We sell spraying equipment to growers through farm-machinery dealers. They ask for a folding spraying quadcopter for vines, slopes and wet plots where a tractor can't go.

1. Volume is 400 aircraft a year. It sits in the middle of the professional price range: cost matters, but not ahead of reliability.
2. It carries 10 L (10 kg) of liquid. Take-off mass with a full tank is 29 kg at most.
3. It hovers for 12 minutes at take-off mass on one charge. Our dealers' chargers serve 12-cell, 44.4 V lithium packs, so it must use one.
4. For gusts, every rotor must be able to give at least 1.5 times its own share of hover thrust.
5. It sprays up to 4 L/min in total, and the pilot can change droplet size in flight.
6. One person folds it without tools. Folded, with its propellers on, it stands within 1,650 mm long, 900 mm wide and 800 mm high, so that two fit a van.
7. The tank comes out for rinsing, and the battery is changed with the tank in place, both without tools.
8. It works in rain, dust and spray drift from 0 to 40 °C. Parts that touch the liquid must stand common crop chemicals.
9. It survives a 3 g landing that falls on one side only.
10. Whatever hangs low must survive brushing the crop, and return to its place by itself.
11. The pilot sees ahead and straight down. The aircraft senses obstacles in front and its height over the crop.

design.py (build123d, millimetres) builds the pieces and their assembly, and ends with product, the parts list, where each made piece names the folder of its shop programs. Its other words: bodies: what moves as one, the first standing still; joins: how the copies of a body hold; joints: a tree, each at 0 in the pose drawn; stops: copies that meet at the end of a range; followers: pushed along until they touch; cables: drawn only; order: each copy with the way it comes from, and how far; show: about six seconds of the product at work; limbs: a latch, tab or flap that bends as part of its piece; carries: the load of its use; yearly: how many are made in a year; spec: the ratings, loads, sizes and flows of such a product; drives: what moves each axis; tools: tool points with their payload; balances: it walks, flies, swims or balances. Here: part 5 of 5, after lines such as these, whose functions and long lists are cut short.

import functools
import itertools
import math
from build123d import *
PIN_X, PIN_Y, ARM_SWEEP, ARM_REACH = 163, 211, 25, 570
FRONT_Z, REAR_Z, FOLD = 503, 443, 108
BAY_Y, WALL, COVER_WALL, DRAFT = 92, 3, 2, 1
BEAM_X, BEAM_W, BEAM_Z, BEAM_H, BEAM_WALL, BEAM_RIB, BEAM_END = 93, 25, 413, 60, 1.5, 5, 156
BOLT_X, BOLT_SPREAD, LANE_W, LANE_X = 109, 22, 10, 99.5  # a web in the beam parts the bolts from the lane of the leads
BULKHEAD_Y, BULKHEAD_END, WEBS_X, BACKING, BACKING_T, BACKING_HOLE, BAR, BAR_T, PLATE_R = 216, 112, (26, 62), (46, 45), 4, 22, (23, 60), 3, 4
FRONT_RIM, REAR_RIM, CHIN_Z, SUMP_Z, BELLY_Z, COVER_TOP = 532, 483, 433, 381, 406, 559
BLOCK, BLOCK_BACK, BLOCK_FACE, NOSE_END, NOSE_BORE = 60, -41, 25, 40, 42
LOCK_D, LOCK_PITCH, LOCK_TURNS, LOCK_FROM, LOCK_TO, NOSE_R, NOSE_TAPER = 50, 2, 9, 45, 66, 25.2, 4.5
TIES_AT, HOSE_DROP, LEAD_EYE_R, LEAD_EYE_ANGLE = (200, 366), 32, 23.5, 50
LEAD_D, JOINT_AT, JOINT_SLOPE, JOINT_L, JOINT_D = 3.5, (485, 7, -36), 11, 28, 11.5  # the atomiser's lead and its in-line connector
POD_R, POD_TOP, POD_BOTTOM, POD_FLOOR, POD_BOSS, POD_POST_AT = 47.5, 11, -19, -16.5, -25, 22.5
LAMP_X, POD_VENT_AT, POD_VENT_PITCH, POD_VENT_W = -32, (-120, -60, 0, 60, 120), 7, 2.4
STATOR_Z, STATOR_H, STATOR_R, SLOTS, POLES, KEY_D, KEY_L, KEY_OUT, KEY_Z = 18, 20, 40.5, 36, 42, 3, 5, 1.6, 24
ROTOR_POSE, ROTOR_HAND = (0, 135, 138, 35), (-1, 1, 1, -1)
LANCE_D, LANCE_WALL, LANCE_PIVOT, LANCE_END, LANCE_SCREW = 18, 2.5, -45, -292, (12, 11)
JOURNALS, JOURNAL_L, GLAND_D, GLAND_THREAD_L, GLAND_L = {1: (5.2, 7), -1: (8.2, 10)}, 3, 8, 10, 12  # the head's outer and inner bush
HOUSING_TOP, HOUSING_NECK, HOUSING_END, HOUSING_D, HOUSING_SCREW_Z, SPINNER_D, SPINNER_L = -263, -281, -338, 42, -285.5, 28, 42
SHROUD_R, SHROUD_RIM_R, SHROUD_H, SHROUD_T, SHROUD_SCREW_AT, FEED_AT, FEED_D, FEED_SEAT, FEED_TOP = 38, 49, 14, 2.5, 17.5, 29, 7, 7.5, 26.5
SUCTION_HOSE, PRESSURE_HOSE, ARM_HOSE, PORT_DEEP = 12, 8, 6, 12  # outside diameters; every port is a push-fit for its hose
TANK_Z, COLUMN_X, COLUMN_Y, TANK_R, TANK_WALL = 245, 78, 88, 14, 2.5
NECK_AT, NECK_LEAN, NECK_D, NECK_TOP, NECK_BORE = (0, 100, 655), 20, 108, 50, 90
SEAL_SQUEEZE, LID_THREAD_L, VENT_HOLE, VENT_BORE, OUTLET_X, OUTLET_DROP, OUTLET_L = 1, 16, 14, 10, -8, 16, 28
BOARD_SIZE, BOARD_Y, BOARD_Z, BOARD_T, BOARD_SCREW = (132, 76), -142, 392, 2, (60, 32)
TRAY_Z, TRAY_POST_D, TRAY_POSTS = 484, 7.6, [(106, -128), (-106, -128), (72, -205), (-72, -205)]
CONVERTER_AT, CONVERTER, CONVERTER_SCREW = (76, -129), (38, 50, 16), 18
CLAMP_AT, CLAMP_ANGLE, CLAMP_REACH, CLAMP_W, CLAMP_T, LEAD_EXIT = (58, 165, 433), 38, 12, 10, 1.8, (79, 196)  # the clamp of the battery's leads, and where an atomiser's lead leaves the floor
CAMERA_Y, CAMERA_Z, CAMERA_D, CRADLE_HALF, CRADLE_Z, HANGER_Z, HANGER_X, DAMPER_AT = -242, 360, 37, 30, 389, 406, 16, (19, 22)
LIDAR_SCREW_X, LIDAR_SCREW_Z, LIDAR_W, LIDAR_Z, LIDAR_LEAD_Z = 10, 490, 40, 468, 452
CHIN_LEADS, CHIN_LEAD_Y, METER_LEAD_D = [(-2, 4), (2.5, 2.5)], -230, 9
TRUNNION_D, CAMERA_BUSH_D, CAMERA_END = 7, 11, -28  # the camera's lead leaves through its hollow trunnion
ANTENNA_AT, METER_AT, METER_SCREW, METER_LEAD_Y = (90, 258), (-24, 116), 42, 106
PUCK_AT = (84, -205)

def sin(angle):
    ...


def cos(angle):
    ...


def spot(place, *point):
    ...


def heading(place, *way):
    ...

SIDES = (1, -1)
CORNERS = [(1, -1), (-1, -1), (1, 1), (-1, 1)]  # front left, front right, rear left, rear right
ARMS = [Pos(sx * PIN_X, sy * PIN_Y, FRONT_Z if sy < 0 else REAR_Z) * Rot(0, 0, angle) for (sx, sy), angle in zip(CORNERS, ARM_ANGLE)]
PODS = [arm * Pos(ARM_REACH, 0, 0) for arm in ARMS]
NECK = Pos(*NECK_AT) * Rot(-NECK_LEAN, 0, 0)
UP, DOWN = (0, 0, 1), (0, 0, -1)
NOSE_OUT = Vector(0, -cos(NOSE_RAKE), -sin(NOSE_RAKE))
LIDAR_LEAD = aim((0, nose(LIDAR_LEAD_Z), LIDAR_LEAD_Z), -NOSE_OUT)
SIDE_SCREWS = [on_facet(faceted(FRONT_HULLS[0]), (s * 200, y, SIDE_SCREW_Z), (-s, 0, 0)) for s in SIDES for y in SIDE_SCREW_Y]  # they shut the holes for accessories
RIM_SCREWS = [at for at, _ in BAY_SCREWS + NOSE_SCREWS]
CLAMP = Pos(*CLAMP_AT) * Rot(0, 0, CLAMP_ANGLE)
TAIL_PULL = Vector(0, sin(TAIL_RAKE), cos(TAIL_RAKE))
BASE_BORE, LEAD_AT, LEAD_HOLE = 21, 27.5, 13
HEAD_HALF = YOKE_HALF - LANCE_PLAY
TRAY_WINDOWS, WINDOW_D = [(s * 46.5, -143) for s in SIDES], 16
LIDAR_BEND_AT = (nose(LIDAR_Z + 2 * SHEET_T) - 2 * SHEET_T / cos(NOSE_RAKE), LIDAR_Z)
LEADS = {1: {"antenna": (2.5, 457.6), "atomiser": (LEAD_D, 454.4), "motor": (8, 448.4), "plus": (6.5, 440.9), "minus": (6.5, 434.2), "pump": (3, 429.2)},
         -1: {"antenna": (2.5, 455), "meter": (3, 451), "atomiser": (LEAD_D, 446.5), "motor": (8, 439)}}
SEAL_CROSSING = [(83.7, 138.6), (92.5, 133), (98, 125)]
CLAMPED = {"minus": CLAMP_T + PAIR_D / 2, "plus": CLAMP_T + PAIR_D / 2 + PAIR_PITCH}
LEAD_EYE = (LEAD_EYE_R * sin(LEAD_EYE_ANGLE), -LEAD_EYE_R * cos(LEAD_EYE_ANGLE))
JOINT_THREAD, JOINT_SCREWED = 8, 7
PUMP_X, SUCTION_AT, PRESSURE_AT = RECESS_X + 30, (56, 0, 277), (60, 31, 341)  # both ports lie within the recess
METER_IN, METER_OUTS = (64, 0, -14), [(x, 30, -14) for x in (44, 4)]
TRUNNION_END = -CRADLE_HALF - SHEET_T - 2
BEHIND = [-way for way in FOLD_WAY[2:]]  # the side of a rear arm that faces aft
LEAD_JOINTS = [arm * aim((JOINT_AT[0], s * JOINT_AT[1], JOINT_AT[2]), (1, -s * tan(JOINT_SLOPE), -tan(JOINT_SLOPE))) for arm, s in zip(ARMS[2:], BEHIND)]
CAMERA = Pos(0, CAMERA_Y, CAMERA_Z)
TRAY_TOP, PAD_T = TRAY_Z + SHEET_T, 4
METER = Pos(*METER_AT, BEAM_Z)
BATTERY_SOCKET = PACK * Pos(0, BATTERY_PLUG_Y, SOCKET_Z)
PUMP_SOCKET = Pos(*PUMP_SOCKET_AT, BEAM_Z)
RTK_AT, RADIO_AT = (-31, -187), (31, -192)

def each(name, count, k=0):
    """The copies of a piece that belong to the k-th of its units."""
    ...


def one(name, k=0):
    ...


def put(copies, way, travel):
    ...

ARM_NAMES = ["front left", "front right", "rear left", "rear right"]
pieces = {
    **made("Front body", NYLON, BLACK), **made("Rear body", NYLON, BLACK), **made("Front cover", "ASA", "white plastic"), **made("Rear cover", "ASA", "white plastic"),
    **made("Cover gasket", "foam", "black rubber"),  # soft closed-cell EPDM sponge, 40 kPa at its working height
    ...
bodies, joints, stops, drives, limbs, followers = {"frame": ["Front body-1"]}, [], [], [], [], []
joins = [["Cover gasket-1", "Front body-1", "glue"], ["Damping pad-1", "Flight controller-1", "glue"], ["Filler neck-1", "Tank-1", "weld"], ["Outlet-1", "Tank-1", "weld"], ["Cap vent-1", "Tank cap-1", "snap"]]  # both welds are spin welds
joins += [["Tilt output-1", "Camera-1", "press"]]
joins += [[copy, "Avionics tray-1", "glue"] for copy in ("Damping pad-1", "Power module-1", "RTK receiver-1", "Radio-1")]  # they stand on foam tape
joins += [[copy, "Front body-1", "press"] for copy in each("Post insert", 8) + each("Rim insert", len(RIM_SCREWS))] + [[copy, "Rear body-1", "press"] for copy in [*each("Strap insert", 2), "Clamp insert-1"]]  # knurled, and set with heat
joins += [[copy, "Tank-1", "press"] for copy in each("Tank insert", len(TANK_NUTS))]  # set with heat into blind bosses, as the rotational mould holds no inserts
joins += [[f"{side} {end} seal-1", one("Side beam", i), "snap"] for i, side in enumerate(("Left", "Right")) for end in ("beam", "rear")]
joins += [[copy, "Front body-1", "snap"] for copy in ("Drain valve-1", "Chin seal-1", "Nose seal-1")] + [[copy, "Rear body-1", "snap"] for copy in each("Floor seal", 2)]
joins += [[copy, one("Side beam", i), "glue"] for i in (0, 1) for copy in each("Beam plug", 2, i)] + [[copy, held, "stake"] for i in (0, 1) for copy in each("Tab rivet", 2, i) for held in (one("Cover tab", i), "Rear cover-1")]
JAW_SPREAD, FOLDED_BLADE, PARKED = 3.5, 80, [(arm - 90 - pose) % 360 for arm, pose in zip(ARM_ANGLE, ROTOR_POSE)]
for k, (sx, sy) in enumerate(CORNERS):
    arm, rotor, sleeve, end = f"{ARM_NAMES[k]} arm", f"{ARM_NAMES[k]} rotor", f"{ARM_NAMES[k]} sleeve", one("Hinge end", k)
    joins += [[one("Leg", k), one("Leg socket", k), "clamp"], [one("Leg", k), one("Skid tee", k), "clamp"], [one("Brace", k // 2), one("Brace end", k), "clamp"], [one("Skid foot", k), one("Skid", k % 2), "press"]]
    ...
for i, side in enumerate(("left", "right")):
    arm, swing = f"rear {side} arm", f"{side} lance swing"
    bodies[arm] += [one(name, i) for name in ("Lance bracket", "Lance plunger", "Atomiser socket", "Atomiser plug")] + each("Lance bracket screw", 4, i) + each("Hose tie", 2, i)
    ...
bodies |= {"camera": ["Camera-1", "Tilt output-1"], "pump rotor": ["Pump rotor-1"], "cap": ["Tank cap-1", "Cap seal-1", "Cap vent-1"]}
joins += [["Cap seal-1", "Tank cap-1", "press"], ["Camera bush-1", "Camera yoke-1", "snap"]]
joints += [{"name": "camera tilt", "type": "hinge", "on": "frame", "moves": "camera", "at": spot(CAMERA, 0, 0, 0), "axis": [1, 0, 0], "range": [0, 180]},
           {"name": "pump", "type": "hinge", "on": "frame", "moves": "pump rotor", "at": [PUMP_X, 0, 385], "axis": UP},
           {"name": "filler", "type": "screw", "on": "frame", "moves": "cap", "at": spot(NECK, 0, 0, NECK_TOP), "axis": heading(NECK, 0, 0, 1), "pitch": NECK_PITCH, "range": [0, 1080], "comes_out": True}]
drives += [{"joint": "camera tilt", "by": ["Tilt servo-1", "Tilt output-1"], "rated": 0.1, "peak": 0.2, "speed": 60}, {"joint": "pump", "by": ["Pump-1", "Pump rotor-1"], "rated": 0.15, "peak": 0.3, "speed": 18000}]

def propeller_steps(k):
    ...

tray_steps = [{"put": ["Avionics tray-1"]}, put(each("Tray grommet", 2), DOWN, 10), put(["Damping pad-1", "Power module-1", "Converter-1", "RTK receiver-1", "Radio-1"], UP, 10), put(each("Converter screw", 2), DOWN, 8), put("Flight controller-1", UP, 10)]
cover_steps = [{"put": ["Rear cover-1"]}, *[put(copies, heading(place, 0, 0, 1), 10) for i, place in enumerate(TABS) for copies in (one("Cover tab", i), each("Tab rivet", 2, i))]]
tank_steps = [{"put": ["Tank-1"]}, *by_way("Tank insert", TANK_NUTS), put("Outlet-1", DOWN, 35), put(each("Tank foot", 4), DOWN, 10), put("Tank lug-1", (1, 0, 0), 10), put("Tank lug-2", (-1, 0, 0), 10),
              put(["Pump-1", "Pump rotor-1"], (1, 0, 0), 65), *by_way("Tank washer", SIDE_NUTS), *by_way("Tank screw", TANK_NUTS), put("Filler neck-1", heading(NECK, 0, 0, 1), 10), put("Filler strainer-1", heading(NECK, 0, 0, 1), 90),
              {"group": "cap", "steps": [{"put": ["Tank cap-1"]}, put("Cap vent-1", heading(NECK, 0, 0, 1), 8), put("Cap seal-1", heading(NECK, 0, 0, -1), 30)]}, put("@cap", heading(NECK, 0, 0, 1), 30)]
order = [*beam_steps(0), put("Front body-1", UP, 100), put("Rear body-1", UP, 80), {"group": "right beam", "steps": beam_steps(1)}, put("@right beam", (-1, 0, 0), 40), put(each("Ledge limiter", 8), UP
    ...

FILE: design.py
         {"group": "lidar", "steps": [{"put": ["LiDAR bracket-1"]}, put("LiDAR-1", DOWN, 10), put(each("LiDAR screw", 2), UP, 10)]}, put("@lidar", NOSE_OUT, 10), put(each("Nose screw", 2), NOSE_OUT, 12), put(each("Nose nut", 2), -NOSE_OUT, 8),
         put("Power board-1", UP, 150), put(each("Post screw", 4), UP, 10), {"group": "avionics", "steps": tray_steps}, put("@avionics", UP, 70), put(each("Post screw", 4, 1), UP, 10),
         put(each("Whip antenna", 2) + ["Flow meter-1"], DOWN, 12), put(each("Antenna nut", 2) + each("Meter screw", 2), UP, 12), put("Battery socket-1", TAIL_PULL, 60), put(each("Socket screw", 2), -TAIL_PULL, 12),
         put("Pump socket-1", DOWN, 45), put("Pump socket nut-1", UP, 12), put("Lead clamp-1", UP, 20), put("Clamp screw-1", UP, 12),
         *[put(one(name, i), heading(place, 0, 0, s), 12) for i, place in enumerate(SIDE_SCREWS) for name, s in (("Side screw", 1), ("Side nut", -1))],
         put(each("Cover post", 4), UP, 10), put("Cover gasket-1", UP, 10),
         {"group": "front cover", "steps": [{"put": ["Front cover-1"]}, put(each("Satellite antenna", 2), UP, 12), put(each("Satellite nut", 2), DOWN, 10)]}, put("@front cover", UP, 20), put(each("Front cover screw", 4 + len(RIM_SCREWS)), UP, 30),
         {"group": "tank", "steps": tank_steps}, put("@tank", UP, 440), put("Pump plug-1", DOWN, 12), *[{"put": [one("Tank thumb screw", k)], "path": [[0, 0, 12], [sx * 40, 0, 0]]} for k, (sx, _) in enumerate(CORNERS)], *[step for k in range(4) for step in propeller_steps(k)],
         # the battery is changed with the tank in place, and without tools
         put("Battery-1", TAIL_PULL, 150), put("Battery strap-1", TAIL_PULL, 130), put(each("Strap screw", 2), UP, 10),
         {"group": "rear cover", "steps": cover_steps}, put("@rear cover", (0, sin(32), cos(32)), 170), *[put(each(name, 4), UP, 10) for name in ("Cover washer", "Cover spring", "Cover thumb screw")]]

# Supply rails
#   44.4 V, 80 A in hover, 240 A for seconds: battery with its main fuse, anti-spark socket, 8 AWG plus and minus side by side through a clamp and the sealed lane of the left beam, two-hole lugs on J1 and J11 of the power board.
#     The battery's button, under the hole in the body's tail, switches its output and so every drive; the pack is fitted and covered while it is off.
#     J2 to J5: the four speed controllers (60 A peak each), by 12 AWG looms; each controller feeds its stator's three phases and its lamp
#     behind 58 V blade fuses: J6 the pump (through the socket in the rear floor), J7 the power module, J9 the converter, J8 and J10 an atomiser each (6 A), along the outside of its arm and through a sealed connector before the lance
#   12 V, 2 A: radio, and through it the camera.
#   5 V, 3 A: the flight controller's outputs to RTK receiver, LiDAR, tilt servo and flow meter. The power module feeds the flight controller itself, and reports the pack's voltage.
#   Each controller, the pump and each atomiser has a pulse line of its own from the flight controller to its opto-isolated input: in by J12, out by J13 to J19. They stop on the radio's cut-off.
#   The three leads from tray to board have slack for lifting the tray off the plugs and fuses, and the satellite antennas' leads for lifting the cover.
PLUGS = {"J2": (40, -22), "J3": (-40, -22), "J4": (40, 20), "J5": (-40, 20), "J6": (56, 7), "J7": (-56, 7), "J8": (-19, -32), "J9": (0, -32), "J10": (19, -32)}
INLETS, INLET_PITCH, INLET_H = {"J1": 17, "J11": 3}, 14, 10
SIGNAL_Y, SIGNAL_PLUGS = 32, (-45, -36, -27, -18, 18, 27, 36)


def cable(d, finish, *runs):
    """Runs of (body, points)."""
    points = [(body, Vector(p)) for body, run in runs for p in run]
    ways = [((points[min(k + 1, len(points) - 1)][1] - p).normalized() + (p - points[max(k - 1, 0)][1]).normalized() if 0 < k < len(points) - 1 else points[max(k, 1)][1] - points[max(k, 1) - 1][1]) for k, (_, p) in enumerate(points)]
    return {"d": d, "finish": finish, "through": [[body, tuple(p), tuple(way.normalized())] for (body, p), way in zip(points, ways)]}


def plug(name, high=14):
    x, y = PLUGS[name]
    return [(x, BOARD_Y + y, BOARD_Z + BOARD_T + high), (x, BOARD_Y + y, BOARD_Z + BOARD_T + high + 8)]


def lane(s, lead):
    """From the front body through a side beam and its two seals into the rear body."""
    half = [*SEAL_CROSSING, (LANE_X, 115), (LANE_X, 95)]
    return [(s * x, y, LEADS[s][lead][1]) for x, y in [(74, -140), *[(x, -y) for x, y in half], *half[::-1]]]


def slack(y, x0, x1, z, r=10):
    """A bight under the tray: across from x0 to x1, and back."""
    way = math.copysign(r, x1 - x0)
    return [(x0, y, z), (x1, y, z), (x1 + 0.7 * way, y, z - 0.3 * r), (x1 + way, y, z - r), (x1 + 0.7 * way, y, z - 1.7 * r), (x1, y, z - 2 * r)]


def window(s, place):
    """Down through one of the tray's windows, in one of seven places."""
    x, y = TRAY_WINDOWS[s < 0]
    return [(x + 4.2 * cos(60 * place) * (place > 0), y + 4.2 * sin(60 * place) * (place > 0), z) for z in (TRAY_TOP + 10, TRAY_TOP + 2, TRAY_Z - 2, TRAY_Z - 10)]


def inside_arm(k, z, *pod_points):
    return [("frame", [spot(ARMS[k], x, 0, z) for x in (BLOCK_BACK - 13, BLOCK_BACK + 12)]),
            (f"{ARM_NAMES[k]} arm", [spot(ARMS[k], x, 0, z) for x in (30, 120, ARM_REACH - 80)] + [spot(PODS[k], *p) for p in pod_points])]


def beside_arm(i, points):
    """Points along a rear arm: out from its hinge, aft, and up."""
    return [spot(ARMS[i + 2], x, BEHIND[i] * y, z) for x, y, z in points]


WIRE, RED, HOSE, CLEAR = "black rubber", "#b3261e rubber", "#2a2a2c rubber", "clear"
PILOT_TOP, MODULE_TOP, RADIO_TOP, RTK_TOP, OVER_BULKHEAD = TRAY_TOP + PAD_T + 18, TRAY_TOP + 14, TRAY_TOP + 13, TRAY_TOP + 22, FRONT_RIM + 3
BOARD_TOP, cables = BOARD_Z + BOARD_T, []
for (name, y), finish, lead, socket_y, bend in zip(INLETS.items(), (RED, WIRE), ("plus", "minus"), (-6, 6), ([(48, 174.6, 446.2), (39.5, 177.3, 449)], [(48.5, 177.5, 439.6), (40, 185, 443.4)])):
    d, z = LEADS[1][lead]
    x, y = INLET_PITCH / 2, BOARD_Y + y
    to_socket = [(74.5, 145.5, z + 0.2), (67, 153.8, z + 2.2), *[spot(CLAMP, 0, s * CLAMP_W / 2, CLAMPED[lead]) for s in (-1, 1)], *bend, spot(BATTERY_SOCKET, 30, socket_y, 5)]
    cables += [cable(d, finish, ("frame", [(x, y, BOARD_TOP + INLET_H), (x, y, z - 26), (x + 7.5, (3 * y - 140) / 4, z - 7.5), (x + 26, (y - 420) / 4, z), *lane(1, lead), *to_socket]))]
for i, s in enumerate(SIDES):
    front, rear, arm, lance_ = i, i + 2, f"{ARM_NAMES[i + 2]} arm", f"{('left', 'right')[i]} lance"
    (loom, loom_z), (lead, lead_z), (coax, coax_z) = (LEADS[s][name] for name in ("motor", "atomiser", "antenna"))
    into_pod = [(-48, 0, -4), (-36, 0, -10), (-22, 0, -12)]
    round_corner = [(s * x, y, loom_z + (REAR_Z - loom_z) * share) for x, y, share in ((76, 147, -0.15), (73.5, 158.5, -0.15), (77, 170, 0.1), (87, 178, 0.5), (100, 182.5, 0.85))]
    from_radio = [(48, -184, RADIO_TOP), (48, -175, 510), (47, -153, 510)] if s > 0 else [(12, -182, RADIO_TOP), (6, -171, 513), (-20, -158, 515), (-41, -148, 509)]
    # a service loop under the cover, which lifts 120 mm before its lead is taut
    from_rtk = [(-22, -180, RTK_TOP), (-22, -178, 518), (-17, -168, 532), (-2, -148, 540), (35, -122, 541), (72, -116, 541)] if s > 0 else [(-45, -180, RTK_TOP), (-44, -177, 518), (-36, -163, 532), (-27, -140, 540), (-40, -117, 541), (-74, -114, 541)]
    to_floor = [(s * x, y, z) for x, y, z in ((75, 146, lead_z + 1.4), (69, 159, lead_z + 2.5), (70, 177, lead_z + 1), (77, 192, 438), (*LEAD_EXIT, 420), (*LEAD_EXIT, BELLY_Z + WALL), (*LEAD_EXIT, BELLY_Z - 1))]
    cables += [cable(loom, WIRE, ("frame", [*plug(f"J{2 + i}"), (s * 48, -168, 440), (s * 66, -174, 463), (s * 82, -177, 489), (s * 99, -181, 501)]), *inside_arm(front, 0, *into_pod)),
               cable(loom, WIRE, ("frame", [*plug(f"J{4 + i}"), (s * 44, -125, loom_z - 11), (s * 57, -134, loom_z - 0.5), *lane(s, "motor"), *round_corner]), *inside_arm(rear, 0, *into_pod)),
               cable(lead, WIRE, ("frame", [*plug("J10" if s > 0 else "J8", 10), (s * 22, -171, lead_z - 18), (s * 37, -156, lead_z - 2), (s * 57, -143, lead_z), *lane(s, "atomiser"), *to_floor, *beside_arm(i, [(-78.5, 22, -47.5), (-66, 21, -52.5), (-36, 20, -55)])]),
                     (arm, beside_arm(i, [(70, 18, -75), (113, 18, -67), (153, 18, -42), (178, 18, -21), *[(x + dx, *LEAD_EYE) for x in TIES_AT for dx in (-5, 5)], (415, 17, -20)]) + [spot(LEAD_JOINTS[i], 0, 0, z) for z in (-JOINT_L - 5, -JOINT_L, -JOINT_L / 2, 0, JOINT_SCREWED)])),
               cable(lead, WIRE, (arm, [spot(LEAD_JOINTS[i], 0, 0, z) for z in (JOINT_SCREWED, JOINT_L / 2, JOINT_L - 4, JOINT_L)]),
                     (lance_, [spot(PODS[rear], x, 0, LANCE_PIVOT - drop) for x, drop in ((-HEAD_HALF - JOURNAL_L - GLAND_L, 0), (-20, 0), (-12, 0), (-6, 1.6), (-1.6, 6), (0, 12), (0, 40), (0, LANCE_PIVOT - HOUSING_END - SPINNER_L))])),
               cable(coax, WIRE, ("frame", [*from_radio, *window(s, 0), (s * 50, -142.5, coax_z + 6), (s * 60, -141, coax_z), *lane(s, "antenna"), (s * 77.5, 146, coax_z + 2), (s * 76, 158, coax_z + 4), (s * 82, 174, 464), (s * 90, 194, 473), (s * 92, 206, 482), (s * 93, BULKHEAD_Y, 485),
                                            (s * 96, 226, 480), (s * 96, 246, 455), (s * ANTENNA_AT[0], ANTENNA_AT[1], 428), (s * ANTENNA_AT[0], ANTENNA_AT[1], BELLY_Z + 8)])),
               cable(2.5, WIRE, ("frame", [*from_rtk, (s * 100, -135, 540), (s * 104, -165, 537), (s * 94, -191, 533), (s * 86, -202, 537), (s * PUCK_AT[0], PUCK_AT[1], COVER_TOP - 10)])),
               cable(3, WIRE, ("frame", [(s * 36, -118, TRAY_TOP + 10), (s * 57, -118, TRAY_TOP + 8)])),
               cable(ARM_HOSE, CLEAR, ("frame", [*[spot(METER * Pos(METER_OUTS[i]), 0, y, 0) for y in (1 - PORT_DEEP, 0, 3)], (s * 28, 166, 397), (s * 60, 178, 398), spot(ARMS[rear], -55, 0, -45)]),
                     (arm, beside_arm(i, [(75, 0, -80), (140, 0, -60), *[(x + dx, 0, -HOSE_DROP) for x in TIES_AT for dx in (-10, 10)], (440, 0, -44), (510, 6, -68)])),
                     (lance_, beside_arm(i, [(ARM_REACH + x, y, z) for x, y, z in ((-20, 14, -100), (-3, 15, -150), (-3, 14.5, -225), (-21, 9, -268), *[(-FEED_AT, 0, HOUSING_END + FEED_SEAT + FEED_TOP + z) for z in (8, 0, 1 - PORT_DEEP)])])))]
for k, name in enumerate(ARM_NAMES):
    cables += [cable(5, "copper", (f"{name} arm", [spot(PODS[k], LEAD_AT, 0, z) for z in (POD_FLOOR + 9, STATOR_Z)])),
               cable(2, RED, (f"{name} arm", [spot(PODS[k], *p) for p in ((-22, 13, -14), (-29.5, 7.5, -13.5), (LAMP_X, 0, POD_FLOOR), (LAMP_X, 0, POD_BOTTOM))]))]
through_chin = lambda k: [(CHIN_LEADS[k][0], CHIN_LEAD_Y, z) for z in (450, CHIN_Z + WALL + 2, CHIN_Z - 1)]
CONVERTER_TOP = TRAY_TOP + CONVERTER[2]
cables += [cable(3, RED, ("frame", [(-74, -143, MODULE_TOP), (-68, -143, 511), (-56, -143, 510), *window(-1, 3)[:3], (-47, -147, 471), *slack(-150, -34, 10, 468), (-16, -146, 442), (-36, -140, 426), (-52, -136, 419), plug("J7", 10)[0]])),
           cable(3, RED, ("frame", [(72, -146, CONVERTER_TOP), (64, -147, 511), (52.5, -147, 509), *window(1, 5)[:3], (47, -149, 474), (38, -162, 470), *slack(-182, 12, -26, 470), (16, -182, 450), (23, -182, 447), (26, -182, 440), (23, -182, 433), (16, -181, 430), (3, -176, 421), plug("J9", 10)[0]])),
           cable(3, WIRE, ("frame", [(21, -138, PILOT_TOP), (26, -139, 516), (34.5, -141, 517), (41.5, -143, 510), *window(1, 3)[:3], (42, -141, 474), (35, -130, 468), *slack(BOARD_Y + SIGNAL_Y, 10, -26, 468), *[(x, BOARD_Y + SIGNAL_Y, z) for x, z in ((14, 448), (21, 445), (24, 438), (21, 431), (14, 428), (3, 422), (0, 410), (0, BOARD_TOP + 7))]])),
           cable(3, RED, ("frame", [(80, -146, CONVERTER_TOP), (78, -151, 513), (66, -172, 516), (56, -190, 511), (50, -194, RADIO_TOP)])),
           cable(3, WIRE, ("frame", [(-15, -152, TRAY_TOP + 14), (-15, RTK_AT[1] + 23, TRAY_TOP + 14)])), cable(3, WIRE, ("frame", [(20, -152, TRAY_TOP + 9), (20, RADIO_AT[1] + 18, TRAY_TOP + 9)])),
           cable(3, WIRE, ("frame", [(-10, -144, PILOT_TOP), (-10, -158, 526), (-9, -195, OVER_BULKHEAD), (-9, -BULKHEAD_Y, OVER_BULKHEAD), (-8, -238, 520), (-3, -256, 474), *[spot(LIDAR_LEAD, 0, 0, z) for z in (15, WALL + 2, -1)], (0, LIDAR_BEND_AT[0] - 6, LIDAR_LEAD_Z - 4)])),
           # the camera's lead hangs in a free loop past the dampers, and only twists as the camera tilts
           cable(CHIN_LEADS[0][1], WIRE, ("frame", [(12, -198, RADIO_TOP), (8, -200, 521), (3, -BULKHEAD_Y, OVER_BULKHEAD), (-1, -231, 519), *through_chin(0),
                                                    (-5.8, -230, 422.5), (-15, -230, 418), (-32, -231, 415), (-49, -235, 402), (-55, -239, 382), (-50, -241.5, 365.5)]), ("camera", [spot(CAMERA, x, 0, 0) for x in (TRUNNION_END - 4, TRUNNION_END, CAMERA_END)])),
           cable(CHIN_LEADS[1][1], WIRE, ("frame", [(14, -144, PILOT_TOP), (15, -158, 526), (16, -195, OVER_BULKHEAD), (16, -BULKHEAD_Y, OVER_BULKHEAD), (14, -233, 520), (5, -231, 470), *through_chin(1),
                                                    (3, -226.5, 423), (5, -216, 418), (7, -205, 412), (10, -200, 399), (15, -206, 385), (21, -219, 378.5), (23, CAMERA_Y + 12, 378)])),
           cable(3, WIRE, ("frame", [*plug("J6", 10), (60, -137, 424), *lane(1, "pump"), (76, 140, 430), (69.5, 139.5, 435), (64, 139, 440.5), (57, 138.5, 442.5), (50.6, 138, 439.5), spot(PUMP_SOCKET, 0, 0, 20), spot(PUMP_SOCKET, 0, 0, 12)])),
           cable(4, WIRE, ("frame", [spot(PUMP_SOCKET, 0, 0, -38), (52, 135, 362), (66, 120, 355), (82, 90, 356), (84, 55, 354), (84, 18, 348), (80, 5, 346), (PUMP_X + 22, 0, 345)])),
           cable(3, WIRE, ("frame", [(-24, -129, PILOT_TOP), (-28.5, -131, 516), (-36.5, -135, 517), (-43.5, -138, 510), *window(-1, 1), (-48, -139, 457), (-60, -139, 451), *lane(-1, "meter"), (-72, 140, 451.5), (-58, 134, 448), (-40, 118, 439), (-27.5, 108.5, 429),
                                     (METER_AT[0], METER_LEAD_Y, 419), (METER_AT[0], METER_LEAD_Y, BEAM_Z)])),
           cable(SUCTION_HOSE, HOSE, ("frame", [*[(OUTLET_X + OUTLET_L + x, 0, TANK_Z - OUTLET_DROP) for x in (1 - PORT_DEEP, 0)], *[(OUTLET_X + OUTLET_L + 36 * sin(a), 0, TANK_Z - OUTLET_DROP + 36 * (1 - cos(a))) for a in (22.5, 45, 67.5, 90)],
                                                (*SUCTION_AT[:2], SUCTION_AT[2] + PORT_DEEP - 1)])),
           cable(PRESSURE_HOSE, HOSE, ("frame", [*[(*PRESSURE_AT[:2], PRESSURE_AT[2] + z) for z in (1 - PORT_DEEP, 0, 2)], (66, 32, 359), (79, 41, 372), (85, 64, 382), (83, 90, 392), (70, 109, 398),
                                                 *[spot(METER * Pos(METER_IN), x, 0, 0) for x in (6, 0, 1 - PORT_DEEP)]]))]

show = [{"move": {**{f"{name} spin": 720 * hand for name, hand in zip(ARM_NAMES, ROTOR_HAND)}, "camera tilt": 90}, "seconds": 1.2},
        {"move": {**{f"{name} spin": 1800 * hand + angle for name, hand, angle in zip(ARM_NAMES, ROTOR_HAND, PARKED)}, "left atomiser": -1440, "right atomiser": -1440, "pump": 1080}, "seconds": 2.2, "steady": True},
        {"move": {f"{name} {part}": to for name in ARM_NAMES for part, to in (("blade fold 1", FOLDED_BLADE), ("blade fold 2", -FOLDED_BLADE), ("lock", 360 * LOCK_TURNS))}, "seconds": 1},
        {"move": {f"{name} fold": FOLD for name in ARM_NAMES[:2]}, "seconds": 1},
        {"move": {f"{name} fold": FOLD for name in ARM_NAMES[2:]}, "seconds": 1}]
product = {
    "name": "Spraying quadcopter, 10 L", "yearly": 400, "pieces": pieces, "bodies": bodies, "joins": joins, "joints": joints, "stops": stops, "limbs": limbs, "followers": followers, "drives": drives, "cables": cables, "order": order,
    "tools": [{"on": "Tank-1", "at": [0, 0, 450], "payload_kg": 10}], "balances": True,  # it flies
    "carries": [{"on": each("Tank lug", 2), "newtons": 100}],
    "show": show,
    "spec": {"grams": 19200, "size": [None, None, 727], "volts": 44.4, "watts": 3500, "run_hours": 0.2,
             "loads": [{"on": one("Motor pod", k), "newtons": 140, "way": UP, "at": spot(PODS[k], 0, 0, 0)} for k in (0, 2)],  # a rotor's peak thrust
             "flows": [{"of": "water", "bar": 0, "in": spot(NECK, 0, 0, NECK_TOP - 5), "out": [OUTLET_X + OUTLET_L - 2, 0, TANK_Z - OUTLET_DROP], "bore": 6}]},
}
